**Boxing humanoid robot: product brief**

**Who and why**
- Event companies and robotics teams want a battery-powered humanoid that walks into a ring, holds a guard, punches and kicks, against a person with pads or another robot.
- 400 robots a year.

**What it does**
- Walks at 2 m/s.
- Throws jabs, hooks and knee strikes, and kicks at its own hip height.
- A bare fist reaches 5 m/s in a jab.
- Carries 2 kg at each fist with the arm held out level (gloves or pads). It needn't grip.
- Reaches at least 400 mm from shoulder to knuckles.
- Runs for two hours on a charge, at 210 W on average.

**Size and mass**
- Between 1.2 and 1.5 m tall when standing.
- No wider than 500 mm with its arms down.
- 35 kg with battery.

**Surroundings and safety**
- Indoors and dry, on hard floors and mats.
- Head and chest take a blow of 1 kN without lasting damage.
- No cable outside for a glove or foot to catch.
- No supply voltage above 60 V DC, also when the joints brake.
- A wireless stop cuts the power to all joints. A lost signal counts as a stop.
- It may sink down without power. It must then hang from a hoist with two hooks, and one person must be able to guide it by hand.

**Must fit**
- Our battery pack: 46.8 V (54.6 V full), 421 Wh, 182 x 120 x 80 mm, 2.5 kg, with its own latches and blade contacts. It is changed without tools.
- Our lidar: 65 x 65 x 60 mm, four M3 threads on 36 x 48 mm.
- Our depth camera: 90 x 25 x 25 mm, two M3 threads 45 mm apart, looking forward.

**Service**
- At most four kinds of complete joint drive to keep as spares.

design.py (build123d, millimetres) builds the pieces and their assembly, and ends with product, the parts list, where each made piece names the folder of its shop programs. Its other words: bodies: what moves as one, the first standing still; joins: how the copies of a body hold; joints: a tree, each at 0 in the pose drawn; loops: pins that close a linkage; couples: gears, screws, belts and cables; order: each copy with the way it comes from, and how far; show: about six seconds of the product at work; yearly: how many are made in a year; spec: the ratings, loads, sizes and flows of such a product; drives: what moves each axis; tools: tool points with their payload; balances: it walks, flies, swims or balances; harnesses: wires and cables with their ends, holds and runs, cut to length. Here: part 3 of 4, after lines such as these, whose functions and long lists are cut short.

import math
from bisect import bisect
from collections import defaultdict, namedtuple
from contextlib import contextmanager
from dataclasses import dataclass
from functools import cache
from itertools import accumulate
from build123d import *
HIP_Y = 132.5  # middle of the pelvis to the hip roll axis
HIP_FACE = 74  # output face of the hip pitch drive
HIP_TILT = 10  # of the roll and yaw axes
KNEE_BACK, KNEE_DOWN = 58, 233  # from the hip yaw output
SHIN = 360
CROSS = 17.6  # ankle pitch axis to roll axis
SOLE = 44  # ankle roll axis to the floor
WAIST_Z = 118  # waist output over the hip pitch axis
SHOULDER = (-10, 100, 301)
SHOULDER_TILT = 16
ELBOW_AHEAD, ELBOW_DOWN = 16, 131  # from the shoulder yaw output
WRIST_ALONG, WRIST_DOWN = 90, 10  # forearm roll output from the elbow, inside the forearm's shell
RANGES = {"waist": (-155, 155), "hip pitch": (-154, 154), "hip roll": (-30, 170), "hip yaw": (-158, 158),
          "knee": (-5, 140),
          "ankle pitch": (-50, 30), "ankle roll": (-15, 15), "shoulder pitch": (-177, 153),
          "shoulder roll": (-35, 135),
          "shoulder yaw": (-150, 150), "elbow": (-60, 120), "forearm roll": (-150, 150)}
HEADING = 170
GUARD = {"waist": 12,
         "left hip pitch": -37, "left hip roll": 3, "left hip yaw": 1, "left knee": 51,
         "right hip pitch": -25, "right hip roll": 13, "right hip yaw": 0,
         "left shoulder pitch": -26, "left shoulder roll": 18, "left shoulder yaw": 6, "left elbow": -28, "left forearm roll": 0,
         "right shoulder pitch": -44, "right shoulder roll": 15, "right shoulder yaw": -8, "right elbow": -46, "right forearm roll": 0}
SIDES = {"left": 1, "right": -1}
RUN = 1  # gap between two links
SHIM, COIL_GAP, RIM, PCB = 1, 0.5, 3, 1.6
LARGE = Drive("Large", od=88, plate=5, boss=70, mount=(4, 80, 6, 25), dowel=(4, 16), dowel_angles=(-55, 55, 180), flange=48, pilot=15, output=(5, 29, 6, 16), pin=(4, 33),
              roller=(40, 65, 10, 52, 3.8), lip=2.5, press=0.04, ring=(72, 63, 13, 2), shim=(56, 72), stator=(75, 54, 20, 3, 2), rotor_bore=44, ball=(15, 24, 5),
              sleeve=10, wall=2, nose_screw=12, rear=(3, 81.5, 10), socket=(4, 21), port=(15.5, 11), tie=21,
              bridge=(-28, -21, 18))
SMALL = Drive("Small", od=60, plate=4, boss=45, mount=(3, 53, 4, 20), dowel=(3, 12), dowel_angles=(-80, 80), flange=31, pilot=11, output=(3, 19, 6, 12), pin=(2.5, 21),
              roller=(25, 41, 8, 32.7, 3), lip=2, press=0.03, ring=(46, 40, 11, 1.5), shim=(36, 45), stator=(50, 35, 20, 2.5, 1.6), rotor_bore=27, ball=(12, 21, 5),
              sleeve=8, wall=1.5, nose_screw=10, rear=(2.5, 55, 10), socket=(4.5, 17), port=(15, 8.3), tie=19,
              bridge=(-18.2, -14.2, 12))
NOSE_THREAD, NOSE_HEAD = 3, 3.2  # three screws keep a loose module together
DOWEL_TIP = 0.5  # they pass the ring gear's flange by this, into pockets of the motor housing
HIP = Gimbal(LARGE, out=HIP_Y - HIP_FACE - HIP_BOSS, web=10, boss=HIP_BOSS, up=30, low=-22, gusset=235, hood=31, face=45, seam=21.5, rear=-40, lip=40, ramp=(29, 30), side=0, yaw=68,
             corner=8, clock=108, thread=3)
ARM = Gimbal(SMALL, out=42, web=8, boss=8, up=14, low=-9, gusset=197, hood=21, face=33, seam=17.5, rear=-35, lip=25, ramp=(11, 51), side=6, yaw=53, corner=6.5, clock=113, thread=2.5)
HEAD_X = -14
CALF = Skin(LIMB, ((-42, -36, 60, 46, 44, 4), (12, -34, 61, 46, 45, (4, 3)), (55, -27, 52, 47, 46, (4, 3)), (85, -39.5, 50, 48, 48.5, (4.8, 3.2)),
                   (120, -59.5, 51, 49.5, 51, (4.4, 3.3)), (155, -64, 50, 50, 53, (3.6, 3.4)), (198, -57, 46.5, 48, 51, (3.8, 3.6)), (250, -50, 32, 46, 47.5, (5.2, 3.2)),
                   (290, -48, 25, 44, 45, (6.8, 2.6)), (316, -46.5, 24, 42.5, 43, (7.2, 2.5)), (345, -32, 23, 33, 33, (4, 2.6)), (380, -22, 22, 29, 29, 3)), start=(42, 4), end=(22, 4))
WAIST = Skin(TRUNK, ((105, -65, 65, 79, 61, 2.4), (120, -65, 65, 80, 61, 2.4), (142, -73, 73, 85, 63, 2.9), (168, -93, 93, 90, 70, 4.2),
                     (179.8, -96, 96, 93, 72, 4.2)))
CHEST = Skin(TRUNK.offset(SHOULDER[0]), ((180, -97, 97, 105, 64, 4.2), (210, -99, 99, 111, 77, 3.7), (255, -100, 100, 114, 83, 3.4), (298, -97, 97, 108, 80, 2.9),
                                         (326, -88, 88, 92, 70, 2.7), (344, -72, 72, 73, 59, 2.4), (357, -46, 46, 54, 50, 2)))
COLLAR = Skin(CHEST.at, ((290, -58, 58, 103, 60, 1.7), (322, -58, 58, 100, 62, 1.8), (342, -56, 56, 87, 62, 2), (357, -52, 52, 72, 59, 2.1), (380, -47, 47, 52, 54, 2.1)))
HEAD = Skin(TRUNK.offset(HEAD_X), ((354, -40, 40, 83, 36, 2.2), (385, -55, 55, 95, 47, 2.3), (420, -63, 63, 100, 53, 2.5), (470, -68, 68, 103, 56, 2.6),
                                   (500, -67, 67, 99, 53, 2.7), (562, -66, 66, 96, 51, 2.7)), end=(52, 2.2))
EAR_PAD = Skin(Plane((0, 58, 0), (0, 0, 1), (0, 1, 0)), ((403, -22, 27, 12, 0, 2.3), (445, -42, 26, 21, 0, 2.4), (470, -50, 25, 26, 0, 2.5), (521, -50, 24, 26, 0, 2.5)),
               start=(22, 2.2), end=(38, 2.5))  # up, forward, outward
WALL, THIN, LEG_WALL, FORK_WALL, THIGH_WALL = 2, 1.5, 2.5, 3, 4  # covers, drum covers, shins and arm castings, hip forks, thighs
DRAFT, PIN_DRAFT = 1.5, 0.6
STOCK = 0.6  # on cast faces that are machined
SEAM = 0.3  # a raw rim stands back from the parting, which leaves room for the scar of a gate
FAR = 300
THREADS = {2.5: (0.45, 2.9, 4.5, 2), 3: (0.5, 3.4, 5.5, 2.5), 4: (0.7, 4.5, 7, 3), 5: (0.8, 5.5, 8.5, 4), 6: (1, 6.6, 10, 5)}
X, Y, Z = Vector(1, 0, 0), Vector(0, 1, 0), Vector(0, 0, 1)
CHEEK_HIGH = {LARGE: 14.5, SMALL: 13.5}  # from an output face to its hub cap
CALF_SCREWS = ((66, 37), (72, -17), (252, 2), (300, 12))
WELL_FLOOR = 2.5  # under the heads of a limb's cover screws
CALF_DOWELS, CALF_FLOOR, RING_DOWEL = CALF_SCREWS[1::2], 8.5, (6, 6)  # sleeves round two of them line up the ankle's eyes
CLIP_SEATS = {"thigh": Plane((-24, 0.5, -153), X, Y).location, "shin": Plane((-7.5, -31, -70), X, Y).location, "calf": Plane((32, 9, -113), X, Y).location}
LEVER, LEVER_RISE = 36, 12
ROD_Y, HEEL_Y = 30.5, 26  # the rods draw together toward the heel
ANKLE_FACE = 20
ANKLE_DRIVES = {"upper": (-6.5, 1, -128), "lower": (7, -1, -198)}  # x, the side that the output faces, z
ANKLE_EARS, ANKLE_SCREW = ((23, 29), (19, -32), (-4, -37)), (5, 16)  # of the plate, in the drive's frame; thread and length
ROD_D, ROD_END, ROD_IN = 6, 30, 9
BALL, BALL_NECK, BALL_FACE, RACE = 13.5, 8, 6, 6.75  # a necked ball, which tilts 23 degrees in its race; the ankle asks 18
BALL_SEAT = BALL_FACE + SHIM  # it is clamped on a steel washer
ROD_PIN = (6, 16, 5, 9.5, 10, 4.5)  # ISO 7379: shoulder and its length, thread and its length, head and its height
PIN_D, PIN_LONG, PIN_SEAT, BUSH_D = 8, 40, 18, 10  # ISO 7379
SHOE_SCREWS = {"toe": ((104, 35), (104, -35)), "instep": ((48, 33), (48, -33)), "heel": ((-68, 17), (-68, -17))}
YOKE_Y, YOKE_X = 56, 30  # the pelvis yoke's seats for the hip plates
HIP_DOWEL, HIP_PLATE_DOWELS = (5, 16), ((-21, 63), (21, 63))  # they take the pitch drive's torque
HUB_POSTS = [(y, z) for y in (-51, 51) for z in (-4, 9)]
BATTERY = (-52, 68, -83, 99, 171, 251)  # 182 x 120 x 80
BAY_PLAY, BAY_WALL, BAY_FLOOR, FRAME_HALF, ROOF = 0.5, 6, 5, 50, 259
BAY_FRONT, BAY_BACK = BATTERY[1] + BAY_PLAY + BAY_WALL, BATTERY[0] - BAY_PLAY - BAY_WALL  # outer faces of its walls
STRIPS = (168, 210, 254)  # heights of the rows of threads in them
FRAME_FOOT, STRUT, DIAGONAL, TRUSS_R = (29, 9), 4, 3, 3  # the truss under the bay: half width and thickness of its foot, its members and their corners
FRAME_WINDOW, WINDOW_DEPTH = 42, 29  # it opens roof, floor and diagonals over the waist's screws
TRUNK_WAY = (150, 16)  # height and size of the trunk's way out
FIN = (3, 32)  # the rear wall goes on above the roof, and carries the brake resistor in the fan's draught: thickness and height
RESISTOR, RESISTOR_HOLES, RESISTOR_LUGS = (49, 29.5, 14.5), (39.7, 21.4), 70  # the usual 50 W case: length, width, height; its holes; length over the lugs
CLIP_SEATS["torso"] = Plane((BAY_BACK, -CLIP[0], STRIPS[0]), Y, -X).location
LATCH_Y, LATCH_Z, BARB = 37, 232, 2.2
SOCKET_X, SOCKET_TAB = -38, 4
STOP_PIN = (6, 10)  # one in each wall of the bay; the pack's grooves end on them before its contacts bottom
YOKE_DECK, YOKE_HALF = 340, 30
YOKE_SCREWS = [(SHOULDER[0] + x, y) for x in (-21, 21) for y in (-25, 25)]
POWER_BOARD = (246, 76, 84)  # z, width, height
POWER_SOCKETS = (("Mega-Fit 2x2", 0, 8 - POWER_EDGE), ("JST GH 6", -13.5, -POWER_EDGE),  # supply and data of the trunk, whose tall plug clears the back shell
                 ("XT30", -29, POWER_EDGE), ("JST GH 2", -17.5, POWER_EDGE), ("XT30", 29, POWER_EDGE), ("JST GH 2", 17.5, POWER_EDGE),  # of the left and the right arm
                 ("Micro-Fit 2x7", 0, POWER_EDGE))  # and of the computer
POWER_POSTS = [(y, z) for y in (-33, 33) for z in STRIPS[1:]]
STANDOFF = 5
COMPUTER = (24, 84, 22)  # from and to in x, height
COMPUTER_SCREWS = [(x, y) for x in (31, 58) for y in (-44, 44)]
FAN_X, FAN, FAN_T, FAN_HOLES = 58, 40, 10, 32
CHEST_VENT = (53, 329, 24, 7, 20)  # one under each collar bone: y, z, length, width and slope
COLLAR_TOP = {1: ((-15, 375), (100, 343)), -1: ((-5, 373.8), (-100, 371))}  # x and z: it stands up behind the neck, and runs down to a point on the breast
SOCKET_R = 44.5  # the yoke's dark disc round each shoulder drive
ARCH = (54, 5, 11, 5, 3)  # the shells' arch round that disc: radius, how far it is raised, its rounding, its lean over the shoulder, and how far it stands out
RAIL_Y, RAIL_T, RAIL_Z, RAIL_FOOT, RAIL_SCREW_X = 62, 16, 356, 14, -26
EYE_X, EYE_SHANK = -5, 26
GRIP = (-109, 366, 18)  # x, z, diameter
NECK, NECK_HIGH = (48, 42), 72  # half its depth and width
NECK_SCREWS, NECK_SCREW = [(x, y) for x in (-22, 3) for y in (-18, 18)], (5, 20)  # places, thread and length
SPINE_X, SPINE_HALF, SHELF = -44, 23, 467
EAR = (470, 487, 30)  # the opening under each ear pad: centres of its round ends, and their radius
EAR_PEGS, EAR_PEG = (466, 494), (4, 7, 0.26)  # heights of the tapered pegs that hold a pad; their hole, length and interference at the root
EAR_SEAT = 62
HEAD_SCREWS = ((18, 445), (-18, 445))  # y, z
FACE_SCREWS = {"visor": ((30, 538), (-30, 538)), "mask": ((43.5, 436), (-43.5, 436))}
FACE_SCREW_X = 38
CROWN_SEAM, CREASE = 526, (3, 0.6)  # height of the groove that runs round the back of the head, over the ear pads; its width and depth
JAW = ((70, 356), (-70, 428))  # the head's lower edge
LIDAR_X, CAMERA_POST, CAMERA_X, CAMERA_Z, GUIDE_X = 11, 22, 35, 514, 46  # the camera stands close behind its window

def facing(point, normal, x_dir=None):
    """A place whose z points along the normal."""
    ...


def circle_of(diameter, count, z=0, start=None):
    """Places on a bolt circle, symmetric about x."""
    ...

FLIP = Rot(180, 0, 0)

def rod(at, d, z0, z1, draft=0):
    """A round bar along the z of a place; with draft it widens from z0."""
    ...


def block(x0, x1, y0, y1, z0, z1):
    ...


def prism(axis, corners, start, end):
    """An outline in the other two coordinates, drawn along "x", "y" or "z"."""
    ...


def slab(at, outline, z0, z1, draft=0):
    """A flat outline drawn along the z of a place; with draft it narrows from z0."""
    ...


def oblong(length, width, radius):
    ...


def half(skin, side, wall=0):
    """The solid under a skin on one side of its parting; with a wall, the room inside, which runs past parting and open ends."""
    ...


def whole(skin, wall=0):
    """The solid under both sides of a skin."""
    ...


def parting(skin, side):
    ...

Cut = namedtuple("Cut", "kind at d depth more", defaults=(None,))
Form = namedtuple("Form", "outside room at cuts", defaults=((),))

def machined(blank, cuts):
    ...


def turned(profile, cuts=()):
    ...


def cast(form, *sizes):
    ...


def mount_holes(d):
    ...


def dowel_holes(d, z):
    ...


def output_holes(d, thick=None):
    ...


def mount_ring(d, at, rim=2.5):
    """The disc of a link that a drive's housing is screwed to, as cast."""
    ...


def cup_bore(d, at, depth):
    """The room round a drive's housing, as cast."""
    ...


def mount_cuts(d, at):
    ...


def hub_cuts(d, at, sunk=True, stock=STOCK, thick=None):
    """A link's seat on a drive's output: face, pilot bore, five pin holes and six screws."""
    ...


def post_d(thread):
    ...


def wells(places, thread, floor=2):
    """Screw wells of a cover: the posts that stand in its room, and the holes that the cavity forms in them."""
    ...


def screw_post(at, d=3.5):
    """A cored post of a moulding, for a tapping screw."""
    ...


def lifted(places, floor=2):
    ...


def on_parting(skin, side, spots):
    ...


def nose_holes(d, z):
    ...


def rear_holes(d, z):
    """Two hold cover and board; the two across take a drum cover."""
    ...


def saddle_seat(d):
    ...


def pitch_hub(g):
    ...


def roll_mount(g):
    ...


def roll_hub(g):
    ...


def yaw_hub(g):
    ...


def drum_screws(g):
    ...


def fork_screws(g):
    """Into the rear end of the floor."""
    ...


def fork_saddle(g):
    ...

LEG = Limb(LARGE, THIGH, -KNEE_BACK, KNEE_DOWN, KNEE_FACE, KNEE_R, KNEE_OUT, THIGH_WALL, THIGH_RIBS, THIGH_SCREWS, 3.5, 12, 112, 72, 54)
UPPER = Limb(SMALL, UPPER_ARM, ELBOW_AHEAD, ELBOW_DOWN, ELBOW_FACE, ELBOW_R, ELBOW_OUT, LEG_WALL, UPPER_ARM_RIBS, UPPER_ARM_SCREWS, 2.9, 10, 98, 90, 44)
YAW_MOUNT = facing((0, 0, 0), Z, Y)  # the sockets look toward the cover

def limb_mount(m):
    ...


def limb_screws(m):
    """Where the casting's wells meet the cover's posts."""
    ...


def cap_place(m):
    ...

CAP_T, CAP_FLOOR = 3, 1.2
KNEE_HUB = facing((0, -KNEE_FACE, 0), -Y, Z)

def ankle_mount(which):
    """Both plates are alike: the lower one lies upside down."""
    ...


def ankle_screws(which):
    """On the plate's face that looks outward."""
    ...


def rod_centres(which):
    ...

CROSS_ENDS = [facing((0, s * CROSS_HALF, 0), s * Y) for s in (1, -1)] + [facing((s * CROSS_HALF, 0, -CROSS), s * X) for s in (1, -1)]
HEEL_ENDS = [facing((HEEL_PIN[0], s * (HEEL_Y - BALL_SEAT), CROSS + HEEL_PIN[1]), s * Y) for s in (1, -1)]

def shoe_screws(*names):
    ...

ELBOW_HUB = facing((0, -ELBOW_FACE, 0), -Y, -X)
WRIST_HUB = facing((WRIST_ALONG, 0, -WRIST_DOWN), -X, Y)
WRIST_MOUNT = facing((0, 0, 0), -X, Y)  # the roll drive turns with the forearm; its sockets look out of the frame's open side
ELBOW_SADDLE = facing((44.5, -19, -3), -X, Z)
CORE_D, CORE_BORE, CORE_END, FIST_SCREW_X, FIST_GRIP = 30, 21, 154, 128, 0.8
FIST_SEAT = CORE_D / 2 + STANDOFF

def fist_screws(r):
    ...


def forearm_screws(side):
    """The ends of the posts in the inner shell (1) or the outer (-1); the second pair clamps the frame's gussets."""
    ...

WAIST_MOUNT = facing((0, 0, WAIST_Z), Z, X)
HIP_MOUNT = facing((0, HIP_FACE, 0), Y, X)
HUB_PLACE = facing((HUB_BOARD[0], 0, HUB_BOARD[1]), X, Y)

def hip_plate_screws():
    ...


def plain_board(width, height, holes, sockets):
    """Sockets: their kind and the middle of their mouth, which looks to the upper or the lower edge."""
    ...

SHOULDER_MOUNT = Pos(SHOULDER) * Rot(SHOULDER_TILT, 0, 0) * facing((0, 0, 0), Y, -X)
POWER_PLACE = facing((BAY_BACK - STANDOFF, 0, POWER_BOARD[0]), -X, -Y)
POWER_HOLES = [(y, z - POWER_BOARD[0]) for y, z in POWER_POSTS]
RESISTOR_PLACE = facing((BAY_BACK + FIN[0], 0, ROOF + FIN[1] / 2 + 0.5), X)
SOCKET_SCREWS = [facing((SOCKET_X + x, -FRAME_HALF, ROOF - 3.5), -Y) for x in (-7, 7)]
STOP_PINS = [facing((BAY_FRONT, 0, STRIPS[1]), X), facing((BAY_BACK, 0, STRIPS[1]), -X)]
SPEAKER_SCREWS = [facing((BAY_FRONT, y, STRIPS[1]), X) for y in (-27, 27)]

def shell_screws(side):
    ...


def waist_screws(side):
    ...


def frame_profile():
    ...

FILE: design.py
def frame_cuts():
    roof, (z, across) = ROOF - BATTERY[5] - 1, TRUNK_WAY
    cuts = [*hub_cuts(LARGE, WAIST_MOUNT, sunk=False, stock=0, thick=FRAME_FOOT[1]),
            *(Cut("window", Pos(0, 0, top), FRAME_WINDOW, deep, (FRAME_WINDOW, 12)) for top, deep in ((ROOF, roof), (BATTERY[4], WINDOW_DEPTH))),
            Cut("window", facing((BAY_BACK, 0, z), -X), across, -BAY_BACK - FRAME_WINDOW / 2 - 6, (across, 7.5)),
            *(Cut("tap through", Pos(x, y, ROOF), 5, roof) for x, y in YOKE_SCREWS), *(Cut("tap through", Pos(x, y, ROOF), 3, roof) for x, y in COMPUTER_SCREWS),
            *(Cut("tap through", at * Pos(0, 0, -FIN[0]) * FLIP, 3, FIN[0]) for at in resistor_screws(RESISTOR_PLACE)),
            *(Cut("tap", at, 3, 8) for at in SOCKET_SCREWS), *(Cut("ream", at, STOP_PIN[0], BAY_WALL) for at in STOP_PINS)]
    for side, face, more in ((1, BAY_FRONT, SPEAKER_SCREWS), (-1, BAY_BACK, [CLIP_SEATS["torso"], *(facing((BAY_BACK, y, z), -X) for y, z in POWER_POSTS)])):
        cuts.append(Cut("window", facing((face, LATCH_Y, LATCH_Z), side * X), 14, BAY_WALL, (22, 3.5)))
        cuts += [Cut("tap through", at, 3, BAY_WALL) if abs(at.position.Z - STRIPS[1]) < 1 else Cut("tap", at, 3, 7) for at in shell_screws(side) + waist_screws(side) + more]
    return cuts


def make_torso_frame():
    return machined(slab(Plane.XZ.location, frame_profile(), -FRAME_HALF, FRAME_HALF), frame_cuts())


def resistor_screws(at):
    return [at * Pos(s * RESISTOR_HOLES[0] / 2, s * RESISTOR_HOLES[1] / 2) for s in (-1, 1)]


def make_brake_resistor():
    long, wide, high = RESISTOR
    with BuildPart() as resistor:
        with BuildSketch(Plane.YZ):
            Rectangle(high, high, align=(Align.CENTER, Align.MIN))
            Rectangle(wide, 2, align=(Align.CENTER, Align.MIN))
            with Locations((0, high)), GridLocations(3, 0, 4, 1):  # fins
                Rectangle(1.4, 2.4, mode=Mode.SUBTRACT)
        extrude(amount=long / 2, both=True)
        add(rod(facing((0, 0, high / 2), X), 3, -RESISTOR_LUGS / 2, RESISTOR_LUGS / 2))
        add([rod(at, THREADS[3][1], -1, 3) for at in resistor_screws(Pos())], mode=Mode.SUBTRACT)
    return resistor.part


YOKE_FOOT, YOKE_NECK, NECK_POST = 9, 23, 12
YOKE_HAUNCH = 19  # so far under the deck its walls are thick enough for the neck's threads
YOKE_RIM, YOKE_HOOD = 4, 26  # a hood over each shoulder drive braces its ring
SLEEVE_SCREWS = [Pos(SHOULDER[0], y, YOKE_DECK + NECK_POST) for y in (-33, 33)]


def rim(up, back):
    """The y and z of a point over the shoulder's axis and behind its output."""
    return tuple((Pos(SHOULDER) * Rot(SHOULDER_TILT, 0, 0) * Pos(0, -back, up)).position)[1:]


@cache
def shoulder_yoke_form():
    x, mounts = SHOULDER[0], [sided(SHOULDER_MOUNT, s) for s in (1, -1)]
    arm = [(0, YOKE_DECK), (RAIL_Y + 6, YOKE_DECK), rim(39, 5), rim(35, RUN), rim(20, RUN), rim(20, SMALL.seat + STOCK), rim(31, SMALL.seat + STOCK),
           rim(31, YOKE_HOOD), (56, YOKE_DECK - 7), (23, YOKE_DECK - 7), (23, YOKE_DECK - 14), (18, YOKE_DECK - YOKE_HAUNCH), (18, ROOF + YOKE_FOOT + 2), (20, ROOF + YOKE_FOOT),
           (32, ROOF + YOKE_FOOT), (32, ROOF - STOCK), (0, ROOF - STOCK), (0, ROOF + 3), (13, ROOF + 3), (13, YOKE_DECK - 6), (0, YOKE_DECK - 6)]
    with BuildPart() as outside:
        add([prism("x", [(s * y, z) for y, z in arm], x - YOKE_HALF, x + YOKE_HALF) for s in (-1, 1)])
        add([prism("z", [(x + u * 31, s * 58), (x + u * YOKE_NECK, s * 76), (x + u * YOKE_NECK, s * 120), (x + u * 31, s * 120)], 270, 350) for s in (-1, 1) for u in (-1, 1)], mode=Mode.SUBTRACT)
        for s, at in zip((1, -1), mounts):
            slope = prism("x", [(s * y, z) for y, z in (rim(0, RUN), rim(0, SMALL.seat + 4), rim(24, YOKE_HOOD), rim(40, YOKE_HOOD), rim(40, RUN))], -FAR, FAR)
            add((rod(at, SMALL.od + 2 * YOKE_RIM, -YOKE_HOOD, -RUN) & slope) - cup_bore(SMALL, at, YOKE_HOOD + 1))
        add([mount_ring(SMALL, at, SOCKET_R - SMALL.od / 2) for at in mounts] + [rod(at, 7.6, -NECK_POST - 1, 0) for at in SLEEVE_SCREWS])
        add([block(RAIL_SCREW_X - 6, EYE_X + 7, s * RAIL_Y - 6, s * RAIL_Y + 6, YOKE_DECK - 1, RAIL_Z) for s in (-1, 1)])
    cuts = [cut for at in mounts for cut in mount_cuts(SMALL, at)]
    cuts += [Cut("gap", Pos(x, 0, ROOF - STOCK) * FLIP, 72, STOCK, (76, 7.5)), *(Cut("drill", Pos(x, y, ROOF) * FLIP, THREADS[5][1], YOKE_FOOT) for x, y in YOKE_SCREWS),
             *(Cut("drill", Pos(x, y, YOKE_DECK), 9, YOKE_HAUNCH) for x, y in YOKE_SCREWS),  # for the driver
             *(Cut("tap", Pos(x, y, YOKE_DECK), NECK_SCREW[0], NECK_SCREW[1] + 1 - NECK_FOOT) for x, y in NECK_SCREWS), *(Cut("tap", at, 3, 8) for at in SLEEVE_SCREWS),
             *(Cut("tap", Pos(x, s * RAIL_Y, RAIL_Z), 6, 14) for x in (EYE_X, RAIL_SCREW_X) for s in (-1, 1))]
    return Form(outside.part, None, facing((SHOULDER[0], 0, 0), X), cuts)


def make_shoulder_yoke():
    return cast(shoulder_yoke_form)


def battery_opening(x):
    """It widens toward the parting at x, for draft, and is notched for the barbs."""
    x0, x1, _, _, z0, z1 = BATTERY
    flank = lambda at, s: [(at + s, z0 - 0.7), (at + s, LATCH_Z - 9), (at + s * (BARB + 0.8), LATCH_Z - 8), (at + s * (BARB + 0.8), LATCH_Z + 8), (at + s, LATCH_Z + 9), (at + s, z1 + 0.7)]
    return prism("y", [(x, z0 - 1.5), *flank(x1, 1), (x, z1 + 1.5), *flank(x0, -1)[::-1]], 55, 130)


def shoulder_arches(side, wall):
    r, rise, edge, lean, out = ARCH
    with BuildPart() as boss:
        add(rod(Pos(), 2 * (r - wall), -45, out - wall))
        fillet(boss.edges().group_by(Axis.Z)[-1], edge - wall)
    at = Pos(SHOULDER) * Rot(SHOULDER_TILT - lean, 0, 0) * facing((0, 0, rise), Y, -side * X)
    return [sided(at, s) * boss.part for s in (-1, 1)]


def neck_cone(wall, z):
    with BuildPart() as sleeve:
        for rise, flare in ((0, 0), (NECK_HIGH, 2)):
            with BuildSketch(Plane((SHOULDER[0], 0, z + rise))):
                Ellipse(*(r + flare - wall for r in NECK))
        loft()
    return sleeve.part


@cache
def chest_form(side):
    at = parting(CHEST, side) * Pos(0, 0, SEAM)
    over = lambda wall: prism("y", [*((x, z - wall) for x, z in COLLAR_TOP[side]), *((x, 400) for x, _ in COLLAR_TOP[side][::-1])], -FAR, FAR)
    posts, holes = wells(shell_screws(side), 3)
    slits = [(z, 36) for z in (198, 204, 210, 216, 222)] if side > 0 else [(z, 70) for z in (282, 289, 296, 303, 310)]  # speaker and air in; air out
    with BuildPart() as outside:
        add([half(CHEST, side), half(COLLAR, side) - over(0), *shoulder_arches(side, 0)])
        add([at * block(-500, 500, -FAR, FAR, -FAR, 0), *holes, *(slab(facing((side * 40, 0, z), side * X), oblong(long, 2.2, 1), 0, 80, -PIN_DRAFT) for z, long in slits)], mode=Mode.SUBTRACT)
        if side > 0:
            y, z, long, wide, slope = CHEST_VENT
            add([slab(facing((30, s * y, z), X) * Rot(0, 0, s * slope), oblong(long, wide, wide / 2 - 0.2), 0, 70, -PIN_DRAFT) for s in (-1, 1)], mode=Mode.SUBTRACT)
    with BuildPart() as room:
        add([half(CHEST, side, WALL), half(COLLAR, side, WALL) - over(WALL), *shoulder_arches(side, WALL)])
        add([battery_opening(SHOULDER[0]), neck_cone(-0.5, YOKE_DECK), *(rod(sided(SHOULDER_MOUNT, s), 2 * SOCKET_R + 1, -12, 12) for s in (-1, 1)),
             *(block(RAIL_SCREW_X - 6.5, EYE_X + 7.5, s * RAIL_Y - 6.5, s * RAIL_Y + 6.5, 330, 370) for s in (-1, 1))])
        add(posts, mode=Mode.SUBTRACT)
    return Form(outside.part, room.part, at)


def make_chest_shell(side):
    return cast(chest_form, side)


@cache
def waist_form(side):
    at = parting(WAIST, side) * Pos(0, 0, SEAM)
    posts, holes = wells(waist_screws(side), 3)
    with BuildPart() as outside:
        add(half(WAIST, side))
        add([at * block(-500, 500, -FAR, FAR, -FAR, 0), *holes], mode=Mode.SUBTRACT)
    with BuildPart() as room:
        add([half(WAIST, side, WALL), battery_opening(0)])
        add(posts, mode=Mode.SUBTRACT)
    return Form(outside.part, room.part, at)


def make_waist_cover(side):
    return cast(waist_form, side)


@cache
def rail_form():
    x, z, d = GRIP
    end = facing((x, RAIL_T / 2, z), Y)
    with BuildPart() as outside:
        with BuildSketch(Plane.XZ) as side:
            Polygon((4, RAIL_Z), (4, RAIL_Z + RAIL_FOOT), (-42, RAIL_Z + RAIL_FOOT), (-74, 352), (x + 5, z + 7), (x - 5, z - 7), (-76, 338), (-42, RAIL_Z), align=None)
            fillet([v for v in side.vertices() if -80 < v.X < -40], 14)
            with Locations((x, z)):
                Circle(d / 2 + 1)
        extrude(amount=RAIL_T / 2, both=True)
    cuts = [*(Cut("drill", Pos(x, 0, RAIL_Z + RAIL_FOOT), THREADS[6][1], RAIL_FOOT) for x in (EYE_X, RAIL_SCREW_X)), Cut("face", end, d + 3, STOCK), Cut("drill", end, THREADS[6][1], RAIL_T)]
    return Form(outside.part, None, facing((0, 0, 0), Y), cuts)


def make_handle_rail():
    return cast(rail_form)


GRIP_HALF = RAIL_Y - RAIL_T / 2
GRIP_CUTS = [Cut("tap", at * Pos(0, 0, GRIP_HALF), 6, 14) for at in (Pos(), FLIP)]


def make_handle_grip():
    return machined(rod(Pos(), GRIP[2], -GRIP_HALF, GRIP_HALF), GRIP_CUTS)


def make_power_board():
    return plain_board(*POWER_BOARD[1:], POWER_HOLES, POWER_SOCKETS)

def make_battery():
    x0, x1, y0, y1, z0, z1 = BATTERY
    with BuildPart() as pack:
        with BuildSketch(Plane.XY.offset(z0)) as plan:
            with BuildLine():
                Polyline((x0, y1 - 7), (x0, y0), (x1, y0), (x1, y1 - 11))
                ThreePointArc((x1, y1 - 11), (0, y1), (x0, y1 - 7))
            make_face()
            fillet(plan.vertices(), 5)
        extrude(amount=z1 - z0)
        add(block(x0, SOCKET_X + 13, y0, -FRAME_HALF + 10 + BAY_PLAY, z1 - 14, z1), mode=Mode.SUBTRACT)  # the contacts lie at the end of this step
        for x in (x0, x1):
            with BuildSketch(Plane.YZ.offset(x)):
                with Locations((STOP_PIN[0] / 2 + y0, STRIPS[1])):
                    SlotOverall(-2 * y0, STOP_PIN[0] + BAY_PLAY)
            extrude(amount=4, both=True, mode=Mode.SUBTRACT)
        for x, s in ((x0, -1), (x1, 1)):  # two latch arms, squeezed at their finger cups to let go
            add([block(x, x - s * deep, start, y1, LATCH_Z - 9, LATCH_Z + 9) for deep, start in ((12, -10), (23, y1 - 28))], mode=Mode.SUBTRACT)
            add(prism("z", [(x, -11), (x, LATCH_Y - 5), (x + s * BARB, LATCH_Y + 6.5), (x, LATCH_Y + 6.5), (x, y1 - 22), (x - 12 * s, y1 - 22), (x - 12 * s, y1 - 9),
                            (x - 15 * s, y1 - 9), (x - 15 * s, y1 - 26), (x - 4 * s, y1 - 26), (x - 4 * s, -11)], LATCH_Z - 7, LATCH_Z + 7))
        add([block(-22, 32, y1 - 14, y1 + 1, z0 + 14, z0 + 32), rod(facing((5, y1, z1 - 20), Y), 14, -1.5, 1)], mode=Mode.SUBTRACT)  # grip and power button
    return pack.part


def make_battery_socket():
    with BuildPart() as socket:
        add([block(SOCKET_X - 12, SOCKET_X + 12, -FRAME_HALF - 12, -FRAME_HALF + 10, BATTERY[5] - 13, BATTERY[5]), block(SOCKET_X - 12, SOCKET_X + 12, -FRAME_HALF - SOCKET_TAB, -FRAME_HALF, BATTERY[5] - 1, ROOF)])
        add([rod(at, THREADS[3][1], -1, SOCKET_TAB + 1) for at in SOCKET_SCREWS], mode=Mode.SUBTRACT)
    return socket.part


COMPUTER_SOCKETS = {"power": (29, 0, 7.4, 22.4), "lidar": (29, 18, 4.6, 11), "camera": (29, -21, 3.2, 9), "microphones": (29, 29, 3.2, 6),
                    "fan": (60, 31, 4.6, 6), "speaker": (80, -28, 4.6, 6)}  # place and size


def make_computer():
    x0, x1, high = COMPUTER
    with BuildPart() as unit:
        add([block(x0, x1, -38, 38, ROOF, ROOF + high), block(x0, 66, -49, 49, ROOF, ROOF + 2)])
        add([block(36, x1, y - 1.2, y + 1.2, ROOF + high - 8, ROOF + high) for y in range(-12, 13, 4)], mode=Mode.SUBTRACT)  # fins
        add([rod(Pos(x, y, ROOF), THREADS[3][1], -1, 3) for x, y in COMPUTER_SCREWS], mode=Mode.SUBTRACT)
        add([rod(Pos(FAN_X, 0, ROOF + high) * at, 3, -8, 1) for at in circle_of(FAN_HOLES * math.sqrt(2), 4)], mode=Mode.SUBTRACT)
        add([block(x - a / 2, x + a / 2, y - b / 2, y + b / 2, ROOF + high - 6.5, ROOF + high) for x, y, a, b in COMPUTER_SOCKETS.values()], mode=Mode.SUBTRACT)
    return unit.part


def make_fan():
    with BuildPart() as fan:
        with BuildSketch():
            RectangleRounded(FAN, FAN, 3.4)
            Circle(18.7, mode=Mode.SUBTRACT)
            Circle(10.5)
            with GridLocations(FAN_HOLES, FAN_HOLES, 2, 2):
                Circle(1.75, mode=Mode.SUBTRACT)
        extrude(amount=FAN_T)
        add([Rot(0, 0, 120 * k) * block(10, 19, -1.5, 1.5, 0, 2) for k in range(3)])
        add([Rot(0, 0, 360 / 7 * k) * Pos(0, 0, 6) * Rot(38, 0, 0) * block(9, 17.6, -4.5, 4.5, -0.4, 0.4) for k in range(7)])
    return fan.part


def make_speaker():
    with BuildPart() as speaker:
        with BuildSketch():
            RectangleRounded(44, 44, 6)
        extrude(amount=16)
        with BuildSketch():
            SlotCenterToCenter(54, 9)
            with GridLocations(54, 0, 2, 1):
                Circle(THREADS[3][1] / 2, mode=Mode.SUBTRACT)
        extrude(amount=2)
        add(turned([(0, 13), (6, 12), (18, 16), (18, 17), (0, 17)]), mode=Mode.SUBTRACT)
    return speaker.part


# ---------------------------------------------------------------- neck and head
NECK_FOOT, SHELF_T, GUIDE_T, CAMERA_BAR = 10, 5, 5, 3
THROAT = (-22.5, 420, 13, 6)  # the neck is an I-beam; its front flange rises from the toe to this x and z, behind the lidar; half its width, and its thickness and the web's
LIDAR_PLACE = Pos(LIDAR_X, 0, SHELF - SHELF_T) * FLIP
LIDAR_PLUG = 449  # height of its M12 socket
LIDAR_HOLES = [(x, y) for x in (-18, 18) for y in (-24, 24)]
CAMERA_PLACE = facing((CAMERA_X, 0, CAMERA_Z), X)
CAMERA_HOLES = (-22.5, 22.5)
GUIDE_HOLES = [(GUIDE_X, y) for y in (-25, 25)]


def ear_pegs(s):
    return [facing((HEAD_X, s * EAR_SEAT, z), s * Y) for z in EAR_PEGS]


def head_screws():
    return [facing((SPINE_X, y, z), -X) for y, z in HEAD_SCREWS]


@cache
def head_frame_form():
    toe, foot, (throat, bend, half_width, thick) = SHOULDER[0] + YOKE_HALF, YOKE_DECK + NECK_FOOT, THROAT
    front = [(toe, foot), (throat, bend), (throat, SHELF - 1)]
    waisted = [(SPINE_HALF, foot), (half_width, foot + 10), (half_width, SHELF - 1)]  # the screws and their driver pass beside it
    with BuildPart() as outside:
        add(prism("y", [(SPINE_X + 4, YOKE_DECK), (toe, YOKE_DECK), (toe, foot), (SPINE_X + 15, foot), (SPINE_X + 11, foot + 4),
                        (SPINE_X + 6, 430), (SPINE_X + 6, SHELF), (SPINE_X, SHELF), (SPINE_X, 430)], -SPINE_HALF, SPINE_HALF))
        add(prism("y", front + [(x - thick, z) for x, z in front[::-1]], -FAR, FAR) & prism("x", [(s * y, z) for s in (1, -1) for y, z in waisted[::s]], -FAR, FAR))
        add(prism("y", front + [(SPINE_X + 5, SHELF - 1), (SPINE_X + 5, foot)], -thick / 2, thick / 2))
        add(block(SPINE_X + 5, throat, -half_width, half_width, bend, SHELF - 1))  # solid where it is shallow
        add([block(SPINE_X, 54, -31, 31, SHELF - SHELF_T, SHELF), block(CAMERA_POST, CAMERA_POST + 4, -19, 19, SHELF - 1, CAMERA_Z - 16),
             prism("y", [(x + k, CAMERA_Z + z) for k in (0, 4) for x, z in ((CAMERA_POST, -16), (CAMERA_X - 4, -6), (CAMERA_X - 4, 6))[::1 if k else -1]], -19, 19),
             block(CAMERA_X - CAMERA_BAR, CAMERA_X, -28, 28, CAMERA_Z - 6, CAMERA_Z + 6), block(HEAD_X - 2, HEAD_X + 2, -12, 12, SHELF - 1, EAR_PEGS[1])])
        add([rod(at, 7.6, -2 * EAR_SEAT, 0) for at in ear_pegs(1)])
    cuts = [*(Cut("drill", Pos(x, y, YOKE_DECK) * FLIP, THREADS[NECK_SCREW[0]][1], NECK_FOOT) for x, y in NECK_SCREWS), *(Cut("drill", Pos(x, y, SHELF), 6, SHELF_T) for x, y in NECK_SCREWS),  # for the driver
            *(Cut("drill", Pos(LIDAR_X + x, y, SHELF), THREADS[3][1], SHELF_T) for x, y in LIDAR_HOLES), *(Cut("tap through", Pos(x, y, SHELF), 3, SHELF_T) for x, y in GUIDE_HOLES),
            *(Cut("drill", CAMERA_PLACE * Pos(y, 0), THREADS[3][1], CAMERA_BAR) for y in CAMERA_HOLES), *(Cut("tap through", at, 3, 6) for at in head_screws()),
            *(Cut("plunge", at, EAR_PEG[0], EAR_PEG[1] + 1) for s in (-1, 1) for at in ear_pegs(s))]
    return Form(outside.part, None, facing((0, 0, 0), Y), cuts)


def make_head_frame():
    return cast(head_frame_form)


def under_jaw(lift=0):
    (x0, z0), (x1, z1) = JAW
    return prism("y", [(FAR, z0 + lift + 2), (x0, z0 + lift + 2), (x1, z1 + lift), (-FAR, z1 + lift), (-FAR, 200), (FAR, 200)], -FAR, FAR)


@cache
def neck_form():
    """A sleeve with a floor, which the frame passes through."""
    floor = SLEEVE_SCREWS[0].position.Z
    with BuildPart() as outside:
        add(neck_cone(0, floor))
        add([block(SPINE_X - 0.5, 26, -24, 24, floor - 1, floor + WALL), *(rod(at, THREADS[3][1], -1, WALL) for at in SLEEVE_SCREWS)], mode=Mode.SUBTRACT)
    with BuildPart() as hollow:
        add(neck_cone(WALL, floor + WALL))
        fillet(hollow.edges().group_by(Axis.Z)[0], WALL / 2)
    with BuildPart() as room:
        add(block(-100, 100, -100, 100, floor, floor + 100))
        add(under_jaw(5), mode=Mode.SUBTRACT)
        add(hollow.part)
    return Form(outside.part, room.part, Pos(0, 0, floor + NECK_HIGH) * FLIP)


def make_neck():
    return cast(neck_form)


def ear_outline(grow=0):
    with BuildSketch() as outline:
        SlotCenterToCenter(EAR[1] - EAR[0], 2 * (EAR[2] + grow), rotation=90)
    return outline.sketch


EAR_PLACE = facing((HEAD_X, 0, (EAR[0] + EAR[1]) / 2), Y)


def face_screws(*names):
    return [facing((FACE_SCREW_X, y, z), -X) for name in names or FACE_SCREWS for y, z in FACE_SCREWS[name]]


@cache
def head_form(name):
    side = -1 if name == "back" else 1
    posts, holes = wells(head_screws(), 3)
    beyond = lambda z, s: prism("y", [(-100, z), (10, z), (110, z - s), (110, z + s * FAR), (-100, z + s * FAR)], -FAR, FAR)
    with BuildPart() as outside:
        add(half(HEAD, side))
        if name == "back":
            add(block(-FAR, HEAD_X + 1, -FAR, FAR, CROWN_SEAM, CROWN_SEAM + CREASE[0]) - half(HEAD, side, CREASE[1]), mode=Mode.SUBTRACT)
            add(block(HEAD_X, FACE_SCREW_X, -80, 80, 340, 575))  # the wells reach forward, past the rim
        add({"back": [under_jaw(), *holes, *wells(face_screws(), 4)[1]],
             "visor": [beyond(SHELF + GUIDE_T + 0.1, -1), slab(CAMERA_PLACE * Pos(0, 3), oblong(74, 22, 7), 25, 80, -1)],
             "mask": [beyond(SHELF - 0.1, 1)]}[name], mode=Mode.SUBTRACT)
    with BuildPart() as room:
        add([half(HEAD, side, WALL), slab(EAR_PLACE, ear_outline(0.5), -90, 90), *([under_jaw()] if name == "mask" else [])])
        if name == "back":
            add(block(HEAD_X - SEAM, FAR, -FAR, FAR, 0, 2 * FAR))
            add(posts + [rod(at, post_d(4) + 1, -2, 130, PIN_DRAFT) for at in face_screws()], mode=Mode.SUBTRACT)
        else:
            add([screw_post(at * FLIP) for at in face_screws(name)], mode=Mode.SUBTRACT)
    return Form(outside.part, room.part, Pos((FACE_SCREW_X - HEAD_X) * (side < 0), 0) * parting(HEAD, side))


def make_head_shell(name):
    return cast(head_form, name)


@cache
def ear_form():
    """A dome whose rim follows the head."""
    d, long, tight = EAR_PEG
    tip = (d + tight) / 2 - long * math.tan(math.radians(PIN_DRAFT))
    posts = [at * turned([(0, -long), (tip, -long, 0.5), ((d + tight) / 2, 0), (d / 2 + 0.5, 0), (d / 2 + 0.8, 25), (0, 25)]) for at in ear_pegs(1)]
    with BuildPart() as outside:
        add([half(EAR_PAD, 1), *(post & block(-FAR, FAR, 0, EAR_SEAT + 1, 0, 2 * FAR) for post in posts)])
    with BuildPart() as room:
        add([half(EAR_PAD, 1, WALL), whole(HEAD, -0.5)])
        add(posts, mode=Mode.SUBTRACT)
    return Form(outside.part, room.part, parting(EAR_PAD, 1))


def make_ear_pad():
    return cast(ear_form)


def light_guide_outline():
    back, tip = HEAD_X + EAR[2] + 1, HEAD_X + HEAD.rows[3][3] + 1
    with BuildSketch() as outline:
        with BuildLine():
            for s in (-1, 1):
                ThreePointArc((back + 8, s * 66), (back + 28, s * 61.5), (tip - 22, s * 48))
                Polyline((back + 8, s * 66), (back + 8, s * 60), (back, s * 48), (GUIDE_X - 10, s * 36), (GUIDE_X - 10, 0))
            ThreePointArc((tip - 22, -48), (tip, 0), (tip - 22, 48))
        make_face()
        with Locations(GUIDE_HOLES):
            Circle(2, mode=Mode.SUBTRACT)
    return outline.sketch


def make_light_guide():
    return slab(Pos(), light_guide_outline(), 0, GUIDE_T)


def make_lidar():
    with BuildPart() as lidar:
        with BuildSketch():
            RectangleRounded(65, 65, 9)
        extrude(amount=34)
        add(turned([(0, 33), (27, 33), (27, 39, 2), (0, 39)]))
        with Locations((0, 0, 38)):
            Sphere(22)
        add([rod(Pos(x, y), 3, -1, 7) for x, y in LIDAR_HOLES], mode=Mode.SUBTRACT)
    return lidar.part


def make_depth_camera():
    with BuildPart() as camera:
        with BuildSketch():
            SlotOverall(90, 25)
        extrude(amount=25)
        add([rod(Pos(x, 0), 3, -1, 6) for x in CAMERA_HOLES] + [rod(Pos(x, 3), 9, 24, 26) for x in (-24, -8, 8, 24)], mode=Mode.SUBTRACT)
    return camera.part


def make_microphone_array():
    with BuildPart() as array:
        add([block(GUIDE_X - 8, GUIDE_X + 14, -32, 32, 0, PCB), block(GUIDE_X - 7, GUIDE_X - 2, -5, 5, 0, 6)])
        add([block(GUIDE_X + 8, GUIDE_X + 12, y - 1.5, y + 1.5, 0, 2.8) for y in (-27, -9, 9, 27)])
        add([rod(Pos(x, y), THREADS[3][1], -1, 3) for x, y in GUIDE_HOLES], mode=Mode.SUBTRACT)
    return array.part


# ---------------------------------------------------------------- the guard: each link's frame, and the joints between them
FRAMES, JOINTS = {}, {}


def sided(at, s):
    """A place of the left side, or its mirror image on the right."""
    if s > 0:
        return at
    plane = Plane(at)
    return Plane(*[(v.X, -v.Y, v.Z) for v in (plane.origin, plane.x_dir, plane.z_dir)]).location


def point(at, p=(0, 0, 0)):
    return [round(v, 4) for v in (at * Pos(*p)).position]


def way(at, v=Z):
    return [round(c, 7) for c in (at * Pos(*v)).position - at.position]


def root(error, low, high):
    for _ in range(40):
        middle = (low + high) / 2
        low, high = (middle, high) if (error(middle) > 0) == (error(low) > 0) else (low, middle)
    return middle


def hinge(side, name, on, moves, at, axis, angle=None):
    full = f"{side} {name}".strip()
    angle = GUARD[full] if angle is None else angle
    at = FRAMES[on] * at
    FRAMES[moves] = at * Location((0, 0, 0), tuple(axis), angle)
    JOINTS[full] = {"name": full, "type": "hinge", "on": on, "moves": moves, "at": point(at), "axis": way(at, axis)}
    if name in RANGES:
        JOINTS[full]["range"] = [round(end - angle, 2) for end in RANGES[name]]
    return moves


def pose_leg(side, knee=None):
    """Sets a leg with its sole level, and gives the sole's height."""
    s = SIDES[side]
    link = hinge(side, "hip pitch", "pelvis", f"{side} hip", Pos(0, s * HIP_FACE, 0), Y)
    FRAMES[link] *= Rot(0, -HIP_TILT, 0) * Pos(0, s * (HIP_Y - HIP_FACE), -HIP.up)
    link = hinge(side, "hip roll", link, f"{side} hip fork", Pos(), s * X)
    link = hinge(side, "hip yaw", link, f"{side} thigh", Pos(0, 0, -HIP.yaw), s * Z)
    link = hinge(side, "knee", link, f"{side} shin", Pos(-KNEE_BACK, 0, -KNEE_DOWN) * Rot(0, HIP_TILT, 0), Y, knee)
    up = [way(FRAMES[link], v)[2] for v in (X, Y, Z)]
    link = hinge(side, "ankle pitch", link, f"{side} ankle", Pos(0, 0, -SHIN), Y, math.degrees(math.atan2(up[0], up[2])))
    link = hinge(side, "ankle roll", link, f"{side} foot", Pos(0, 0, -CROSS), s * X, -s * math.degrees(math.asin(up[1])))
    return FRAMES[link].position.Z - SOLE


def pose_arm(side):
    s = SIDES[side]
    link = hinge(side, "shoulder pitch", "torso", f"{side} shoulder", sided(Pos(SHOULDER) * Rot(SHOULDER_TILT, 0, 0), s), Y)
    FRAMES[link] *= Pos(0, s * (ARM.out + ARM.boss), -ARM.up)
    link = hinge(side, "shoulder roll", link, f"{side} shoulder fork", Rot(-s * SHOULDER_TILT, 0, 0), s * X)
    link = hinge(side, "shoulder yaw", link, f"{side} upper arm", Pos(0, s * ARM.side, -ARM.yaw), s * Z)
    link = hinge(side, "elbow", link, f"{side} elbow link", Pos(ELBOW_AHEAD, 0, -ELBOW_DOWN), Y)
    hinge(side, "forearm roll", link, f"{side} forearm", Pos(WRIST_ALONG, 0, -WRIST_DOWN), s * X)


FRAMES["pelvis"] = Rot(0, 0, HEADING)
FRAMES["pelvis"] = Pos(0, 0, -pose_leg("left")) * Rot(0, 0, HEADING)
pose_leg("left")
pose_leg("right", root(lambda knee: pose_leg("right", knee), 30, 90))
hinge("", "waist", "pelvis", "torso", Pos(0, 0, WAIST_Z), Z)
FRAMES["torso"] *= Pos(0, 0, -WAIST_Z)
pose_arm("left")
pose_arm("right")


# ---------------------------------------------------------------- assembly: every copy, its joins and its step of the order
PLACES, BODIES = defaultdict(list), defaultdict(list)
JOINS, COUPLES, LOOPS, DRIVES, TOOLS, ORDER, SCREWS, MODULES, HOLDERS = [], [], [], [], [], [], {}, {}, {}
BENCHES = [ORDER]
STANDARDS = {"Cap": "ISO4762 M", "Sunk": "ISO10642 M", "Button": "ISO7380 M", "Tapping": "TAPPING "}
SCREW_LENGTHS = (12, 16, 20, 25)
# Gear ratio: rated and peak torque in N m, and speed in degrees a second
RATINGS = {14.3: (30, 88, 1830), 22.5: (45, 139, 1145), 16: (9, 25, 2120)}
Module = namedtuple("Module", "drive mount board housing")


class Seat:
    """A place on a link, given for the left side; on a right link it is mirrored."""

    def __init__(self, body, at=Pos(), s=None):
        self.body, self.at, self.s = body, at, s or SIDES.get(body.split()[0], 1)
        self.place = FRAMES[body] * sided(at, self.s)

    def __mul__(self, at):
        return Seat(self.body, self.at * at, self.s)

    def point(self, x, y, z):
        return point(self.place, (x, self.s * y, z))

    def way(self, x, y, z):
        return way(self.place, (x, self.s * y, z))

    def put(self, name, at=Pos(), body=None):
        PLACES[name].append((self * at).place)
        BODIES[body or self.body].append(f"{name}-{len(PLACES[name])}")
        return BODIES[body or self.body][-1]

    def step(self, copies, *moves):
        """The moves lead from the copies' place outward."""
        how = {"path": [self.way(*move) for move in moves]} if moves else {}
        if len(moves) == 1:
            how = {"from": self.way(*moves[0].normalized()), "travel": round(moves[0].length)}
        BENCHES[-1].append({"put": copies, **how})

    def fit(self, name, *moves, at=Pos(), body=None):
        copy = self.put(name, at, body)
        self.step([copy], *moves)
        return copy

    def screw(self, kind, d, length, places, travel=80, then=None):
        name = f"{kind} screw {d}x{length}"
        SCREWS[name] = {"bought": f"{STANDARDS[kind]}{d}x{length}", "finish": "blackened steel"}
        self.step([self.put(name, at) for at in places], Vector(way(places[0])) * travel, *[then] * (then is not None))


@contextmanager
def bench(name):
    """What is fitted meanwhile is built aside, as a group."""
    BENCHES.append([])
    yield ["@" + name]
    ORDER.append({"group": name, "steps": BENCHES.pop()})


def join(how, *pairs):
    JOINS.extend([*pair, how] for pair in pairs)


def build_drive(joint, d, ratio, mount, hub, axis=None, **rating):
    """Builds a module on the bench, and gives its group."""
    size, spins = d.name, f"{joint} rotor"
    JOINTS[spins] = {"name": spins, "type": "hinge", "on": mount.body, "moves": spins, "at": mount.point(0, 0, -d.stack_start), "axis": JOINTS[joint]["axis"]}
    with bench(spins) as rotor_group:
        shaft = mount.fit(f"{size} rotor shaft", body=spins)
        rotor = mount.fit(f"{size} rotor", 50 * Z, body=spins)
        races = []
        for z, side in ((-d.gear_end - 1 - d.ball[2], 1), (1 - d.housing_end, -1)):
            races.append([mount.put(f"{size} ball bearing inner", Pos(0, 0, z), spins), mount.put(f"{size} ball bearing outer", Pos(0, 0, z))])
            mount.step(races[-1], side * 30 * Z)
    with bench(f"{joint} board") as board_group:
        board = mount.fit(f"{size} driver board", at=Pos(0, 0, -d.board) * FLIP)
        reader = mount.fit(f"{size} output encoder reader", -30 * Z)
        guard = mount.fit(f"{size} cable guard", -30 * Z)
    with bench(f"{joint} gearhead") as gearhead:  # each of its press fits is made with the anvil right behind it
        nose = mount.fit(f"{size} bearing housing")
        dowels = [mount.put(f"{size} reaction dowel", at) for at in dowel_holes(d, -d.housing_start - DOWEL_TIP)]
        mount.step(dowels, -30 * Z)
        outer, inner = mount.put(f"{size} roller bearing outer"), hub.put(f"{size} roller bearing inner")
        mount.step([outer, inner], -30 * Z)
        mount.fit(f"{size} shim ring", -30 * Z)
        ring, carrier = mount.put(f"Ring gear {ratio}"), hub.put(f"Planet carrier {ratio}")
        mount.step([ring, carrier], -40 * Z)
        flange = hub.fit(f"{size} output flange", 30 * Z)
    with bench(f"{joint} drive") as group:
        housing = mount.fit(f"{size} motor housing")
        stator = mount.fit(f"{size} stator", -60 * Z)
        mount.step(rotor_group, -70 * Z)
        sun = mount.fit(f"Sun gear {ratio}", 40 * Z, body=spins)  # pressed on in full view, with the shaft's free rear end on the anvil
        cover = mount.fit(f"{size} rear cover", -30 * Z)
        magnet = mount.fit(f"{size} rotor encoder ring", -30 * Z, body=spins)
        mount.step(gearhead, 40 * Z)
        mount.screw("Cap", NOSE_THREAD, d.nose_screw, nose_holes(d, -d.seat - NOSE_HEAD))
        sleeve = hub.fit(f"{size} cable sleeve", -90 * Z)
        seal = hub.fit(f"{size} shaft seal", -30 * Z)
        target = hub.fit(f"{size} output encoder ring", -30 * Z)
        heat_pad = mount.fit(f"{size} thermal pad", -30 * Z)
        mount.step(board_group, -30 * Z)
        mount.screw("Button", d.rear[0], d.rear[2], rear_holes(d, -d.board_top)[::2])
    join("glue", (rotor, shaft), (stator, housing), (magnet, shaft), (sleeve, carrier), (target, sleeve), (guard, reader), (heat_pad, cover), (races[0][1], housing), (races[1][1], cover))
    join("press", (races[0][0], shaft), (races[1][0], shaft), (sun, shaft), (seal, sleeve), (outer, nose), (inner, carrier), (flange, inner), *((dowel, nose) for dowel in dowels))
    join("solder", (stator, board), (reader, board))
    COUPLES.append({"follows": spins, "drive": joint, "ratio": ratio if mount.body == JOINTS[joint]["on"] else -ratio, "between": [sun, carrier], "unit": True})
    DRIVES.append({"joint": axis or joint, "by": [stator, rotor], **dict(zip(("rated", "peak", "speed"), RATINGS[ratio])), "brake": False, **rating})
    MODULES[joint] = Module(d, mount, board, housing)
    return group


def mount_drive(joint, d, ratio, mount, hub, *moves, **rating):
    mount.step(build_drive(joint, d, ratio, mount, hub, **rating), *(moves or [-120 * Z]))
    mount.screw("Sunk", d.mount[0], d.mount[3], mount_holes(d))


def from_the_side(d):
    """A module's way out of a half shell: off its pilot, aside, off its pins and away."""
    return -(d.seat + 0.8) * Z, d.boss / 5 * X, -0.8 * d.plate * Z, 120 * X


def screw_hub(d, hub, link=None, kind="Sunk", travel=50, then=None, thick=None):
    """A link that a cable passes gets its bush; a thick one takes a longer screw."""
    more = (thick or d.plate) - d.plate
    hub.screw(kind, d.output[0], next(long for long in SCREW_LENGTHS if long >= d.output[3] + more), output_holes(d, thick), travel, then)
    if link:
        join("glue", (hub.fit(f"{d.name} cable bush", travel * Z, *[then] * (then is not None), at=Pos(0, 0, more)), link))


def clip_cable(link, seat, name="Cable clip", where=None):
    HOLDERS[where or link.body] = (link * seat).fit(name, 60 * Z)
    link.screw("Button", 3, 8, [seat * Pos(0, 0, 2)])


def saddle_cable(seat, on, *moves):
    HOLDERS[seat.body] = seat.fit("Cable saddle", *moves)
    join("glue", (HOLDERS[seat.body], on))


def cap_hub(d, hub, link):
    join("press", (hub.fit(f"{d.name} hub cap", 20 * Z, at=Pos(0, 0, CHEEK_HIGH[d])), link))


def build_gimbal(side, kind, g, limb):
    """From the pitch output to the limb's casting, which is joined to its fork on the bench, where a straight driver reaches all screws of the yaw drive."""
    d, name, (roll, yaw) = g.drive, f"{side.title()} {kind}", (22.5, 14.3) if g is HIP else (16, 16)
    drum, fork, link = Seat(f"{side} {kind}"), Seat(f"{side} {kind} fork"), Seat(f"{side} {limb}")
    screw_hub(d, drum * pitch_hub(g), drum.fit(f"{name} bracket", 120 * Y), travel=120, thick=g.web + g.boss)
    mount_drive(f"{side} {kind} roll", d, roll, drum * roll_mount(g), fork * roll_hub(g), -160 * Z)
    saddle_cable(drum * roll_mount(g) * saddle_seat(d), MODULES[f"{side} {kind} roll"].housing, Z, -60 * Y)
    drum.fit(f"{name} drum cover", -160 * X)
    drum.screw("Cap", d.rear[0], d.rear[2] + 2, lifted(drum_screws(g)))
    with bench(f"{side} {limb}") as group:
        link.fit(f"{side.title()} {limb}")
        mount_drive(f"{side} {kind} yaw", d, yaw, link * YAW_MOUNT, fork * yaw_hub(g), *from_the_side(d))
        casting = fork.fit(f"{name} fork", 40 * Z)
        screw_hub(d, fork * yaw_hub(g), casting, travel=130, thick=d.web)
        saddle_cable(fork * fork_saddle(g), casting, 130 * Z)
    fork.step(group, 160 * X)
    screw_hub(d, fork * roll_hub(g), casting)
    cap_hub(d, fork * roll_hub(g), casting)
    fork.fit(f"{name} fork cover", -120 * X)
    fork.screw("Cap", g.thread, COVER_SCREW[g.thread], lifted(fork_screws(g)), 120)


def build_limb(side, kind, m, joint, ratio, hub):
    link, name = Seat(f"{side} {kind}"), f"{side.title()} {kind}"
    mount_drive(f"{side} {joint}", m.drive, ratio, link * limb_mount(m), hub, **({"peak": 120} if m is LEG else {}))
    if m is LEG:
        clip_cable(link, CLIP_SEATS[kind])
    link.fit(f"{name} cover", 100 * Y)
    link.screw("Tapping", m.tapping, 13, lifted(limb_screws(m), WELL_FLOOR), m.rise + m.face + 18)
    link.fit(f"{joint.title()} cap", 40 * Y, at=cap_place(m))
    (link * cap_place(m)).screw("Tapping", 2.2, 6.5, circle_of(m.cap_screws, 3, CAP_FLOOR))


def build_ankle_drive(side, which):
    """Plate, drive, crank and push rod, with the ball that goes on the heel."""
    shin, foot, outward = Seat(f"{side} shin"), Seat(f"{side} foot"), ANKLE_DRIVES[which][1]
    mount, crank, link = shin * ankle_mount(which), f"{side} {which} crank", f"{side} {which} rod"
    heel, pin = foot * HEEL_ENDS[outward < 0] * Pos(0, 0, BALL_SEAT), Pos(LEVER, 0, ROD_Y - ANKLE_FACE)
    angle = root(lambda a: ((mount * Rot(0, 0, a) * pin).place.position - heel.place.position).length - rod_centres(which), 110, 250)
    FRAMES[crank] = (mount * Rot(0, 0, angle)).place
    top, long = Seat(crank, pin), rod_centres(which)
    along = top.place.position - heel.place.position
    FRAMES[link] = facing(heel.place.position, along, Vector(way(shin.place, Y)).cross(along))
    JOINTS[crank] = {"name": crank, "type": "hinge", "on": shin.body, "moves": crank, "at": point(mount.place), "axis": way(shin.place, Y)}
    JOINTS[link] = {"name": link, "type": "ball", "on": crank, "moves": link, "at": point(top.place), "axis": way(shin.place, Y)}
    LOOPS.append({"between": [link, foot.body], "type": "ball", "at": point(heel.place), "axis": way(heel.place)})
    bar, ends = Seat(link), (Pos(), Pos(0, 0, long) * Rot(0, 180, 0))
    with bench(link) as rod_group:
        bar.fit(f"{which.title()} push rod", at=Pos(0, 0, ROD_END - ROD_IN))
        for end, ball in zip(ends, (heel, top)):
            (bar * end).fit("Lock nut", -30 * Z, at=Pos(0, 0, ROD_END))
            (bar * end).step([bar.put("Rod end", end), ball.put("Rod end ball")], -30 * Z)
    axis, other = (f"{side} ankle pitch", f"{side} ankle roll")[::outward]
    with bench(f"{side} {which} ankle drive") as group:
        mount.fit(f"{side.title()} ankle plate")
        mount_drive(crank, SMALL, 16, mount, Seat(crank), axis=axis, **ANKLE_RATINGS[which], **{"with": other})
        Seat(crank).fit("Ankle crank", 30 * Z)
        screw_hub(SMALL, Seat(crank))
        top.fit("Ball spacer", 40 * Z, at=Pos(0, 0, -BALL_SEAT))
        top.step(rod_group, 40 * Z)
        top.fit("Rod pin", 60 * Z, at=Pos(0, 0, BALL_FACE - ROD_PIN[1]))
    shin.step(group, 120 * Y)
    shin.screw("Button", *ANKLE_SCREW, ankle_screws(which))


def build_leg(side):
    shin, cross, foot = (Seat(f"{side} {name}") for name in ("shin", "ankle", "foot"))
    build_gimbal(side, "hip", HIP, "thigh")
    build_limb(side, "thigh", LEG, "knee", 22.5, shin * KNEE_HUB)
    with bench(f"{side} shin") as group:
        casting = shin.fit(f"{side.title()} inner shin")
        for at in lifted(on_parting(CALF, -1, CALF_DOWELS), -RING_DOWEL[1] / 2):
            join("press", (shin.fit("Ring dowel", 30 * Y, at=at), casting))
        build_ankle_drive(side, "lower")
        build_ankle_drive(side, "upper")
    shin.step(group, -40 * Y, 300 * X)
    screw_hub(LARGE, shin * KNEE_HUB, casting)
    cap_hub(LARGE, shin * KNEE_HUB, casting)
    clip_cable(shin, CLIP_SEATS["shin"])
    clip_cable(shin, CLIP_SEATS["calf"], where=f"before {side} lower crank")
    shin.fit(f"{side.title()} outer shin", 100 * Y)
    shin.screw("Cap", 4, 20, lifted(on_parting(CALF, -1, CALF_SCREWS), CALF_FLOOR))
    with bench(f"{side} ankle cross") as joint:
        block_ = cross.fit("Ankle cross")
        join("press", *(((cross * at).fit("Ankle bush", 30 * Z), block_) for at in CROSS_ENDS))
    with bench(f"{side} foot") as group:
        plate = foot.fit("Foot plate")
        foot.step(joint, 60 * Z)
        foot.fit("Ankle pin", 160 * X, at=facing((-PIN_SEAT, 0, 0), X))
        for name in SHOE_SCREWS:
            foot.fit(f"{name.title()} cover", 90 * Z)
        foot.screw("Tapping", 3.5, 13, shoe_screws())
        join("glue", (foot.fit("Sole", -30 * Z), plate))
    cross.step(group, -14 * X, -120 * Z)
    shin.fit("Ankle pin", 90 * Y, at=facing((0, -PIN_SEAT, -SHIN), Y))
    for at in HEEL_ENDS:
        foot.fit("Ball spacer", -40 * X, at=at)
        (foot * at).fit("Rod pin", 50 * Z, at=Pos(0, 0, BALL_SEAT + BALL_FACE - ROD_PIN[1]))


def build_arm(side):
    link, forearm = Seat(f"{side} elbow link"), Seat(f"{side} forearm")
    build_gimbal(side, "shoulder", ARM, "upper arm")
    build_limb(side, "upper arm", UPPER, "elbow", 16, link * ELBOW_HUB)
    turned_over = Rot(90 - 90 * SIDES[side], 0, 0)  # frame and shells serve both arms
    with bench(f"{side} forearm") as group:
        forearm.fit("Forearm frame", at=turned_over)
        mount_drive(f"{side} forearm roll", SMALL, 16, forearm * WRIST_MOUNT, link * WRIST_HUB, *from_the_side(SMALL))
        casting = link.fit(f"{side.title()} elbow link", -40 * X)
        screw_hub(SMALL, link * WRIST_HUB, casting, "Cap", 130, thick=SMALL.web)
        saddle_cable(link * ELBOW_SADDLE, casting, 90 * Z)
    link.step(group, -35 * Y, 300 * X)
    screw_hub(SMALL, link * ELBOW_HUB, casting, travel=35)
    cap_hub(SMALL, link * ELBOW_HUB, casting)
    forearm.fit("Outer forearm shell", 60 * Y, at=turned_over)
    forearm.fit("Inner forearm shell", -40 * Y, at=turned_over)
    forearm.screw("Tapping", 2.9, 13, lifted(forearm_screws(1)), 40)
    fist = forearm.fit(f"{side.title()} fist", 50 * X)
    for at in fist_screws(FIST_SEAT):
        (forearm * at).fit("Spacer", 40 * Z, at=Pos(0, 0, -STANDOFF))  # a peg in the rubber, which the screw tightens on
        forearm.screw("Button", 3, 10, [at], 40)
    TOOLS.append({"on": fist, "at": forearm.point(CORE_END + 3, 0, 0), "payload_kg": 2})


def build_pelvis():
    pelvis = Seat("pelvis")
    yoke = pelvis.fit("Pelvis yoke")
    for s in SIDES.values():
        join("press", *((Seat("pelvis", s=s).fit("Hip dowel", 40 * Y, at=facing((x, YOKE_Y - HIP_DOWEL[1] / 2, z), Y)), yoke) for x, z in HIP_PLATE_DOWELS))
    mount_drive("waist", LARGE, 14.3, pelvis * WAIST_MOUNT, Seat("torso", WAIST_MOUNT))
    pelvis.fit("Hub board", 40 * X, at=HUB_PLACE)
    pelvis.screw("Button", 3, 8, [HUB_PLACE * Pos(*spot, PCB) for spot in HUB_POSTS])
    for side, s in SIDES.items():
        flank = Seat("pelvis", s=s)
        with bench(f"{side} hip plate") as group:
            flank.fit("Hip plate", at=Rot(0, 0, 90 - 90 * s))
            mount_drive(f"{side} hip pitch", LARGE, 14.3, flank * HIP_MOUNT, Seat(f"{side} hip", pitch_hub(HIP)))
        flank.step(group, 120 * Y)
        flank.screw("Sunk", 5, 25, hip_plate_screws())

def build_torso():
    torso = Seat("torso")
    frame = torso.fit("Torso frame", 60 * Z)
    screw_hub(LARGE, torso * WAIST_MOUNT, frame, "Cap", 180, thick=FRAME_FOOT[1])
    join("press", *(((torso * at).fit("Battery stop pin", 30 * Z, at=FLIP), frame) for at in STOP_PINS))
    torso.fit("Battery socket", -60 * Y)
    torso.screw("Button", 3, 10, lifted(SOCKET_SCREWS, SOCKET_TAB))
    torso.fit("Brake resistor", 160 * X, at=RESISTOR_PLACE)
    torso.screw("Button", 3, 6, lifted(resistor_screws(RESISTOR_PLACE)), 160)
    posts = [POWER_PLACE * Pos(*spot) for spot in POWER_HOLES]
    torso.step([torso.put("Spacer", at) for at in lifted(posts, -STANDOFF)], -40 * X)
    torso.fit("Power board", -40 * X, at=POWER_PLACE)
    torso.screw("Button", 3, 12, lifted(posts, PCB))
    clip_cable(torso, CLIP_SEATS["torso"], "Trunk clip")
    torso.fit("Speaker", 40 * X, at=facing((BAY_FRONT, 0, STRIPS[1]), X))
    torso.screw("Button", 3, 8, lifted(SPEAKER_SCREWS))
    torso.fit("Computer", 60 * Z)
    torso.screw("Button", 3, 8, [Pos(x, y, ROOF + 2) for x, y in COMPUTER_SCREWS])
    fan = torso * Pos(FAN_X, 0, ROOF + COMPUTER[2])
    fan.fit("Fan", 40 * Z)
    fan.screw("Button", 3, 16, circle_of(FAN_HOLES * math.sqrt(2), 4, FAN_T))
    with bench("shoulders") as group:
        torso.fit("Shoulder yoke")
        for side, s in SIDES.items():
            mount_drive(f"{side} shoulder pitch", SMALL, 16, Seat("torso", SHOULDER_MOUNT, s), Seat(f"{side} shoulder", pitch_hub(ARM)), -9.2 * Z, -120 * Y)
    torso.step(group, 120 * Z)
    torso.screw("Cap", 5, 16, [Pos(x, y, ROOF + YOKE_FOOT) for x, y in YOKE_SCREWS], 140)
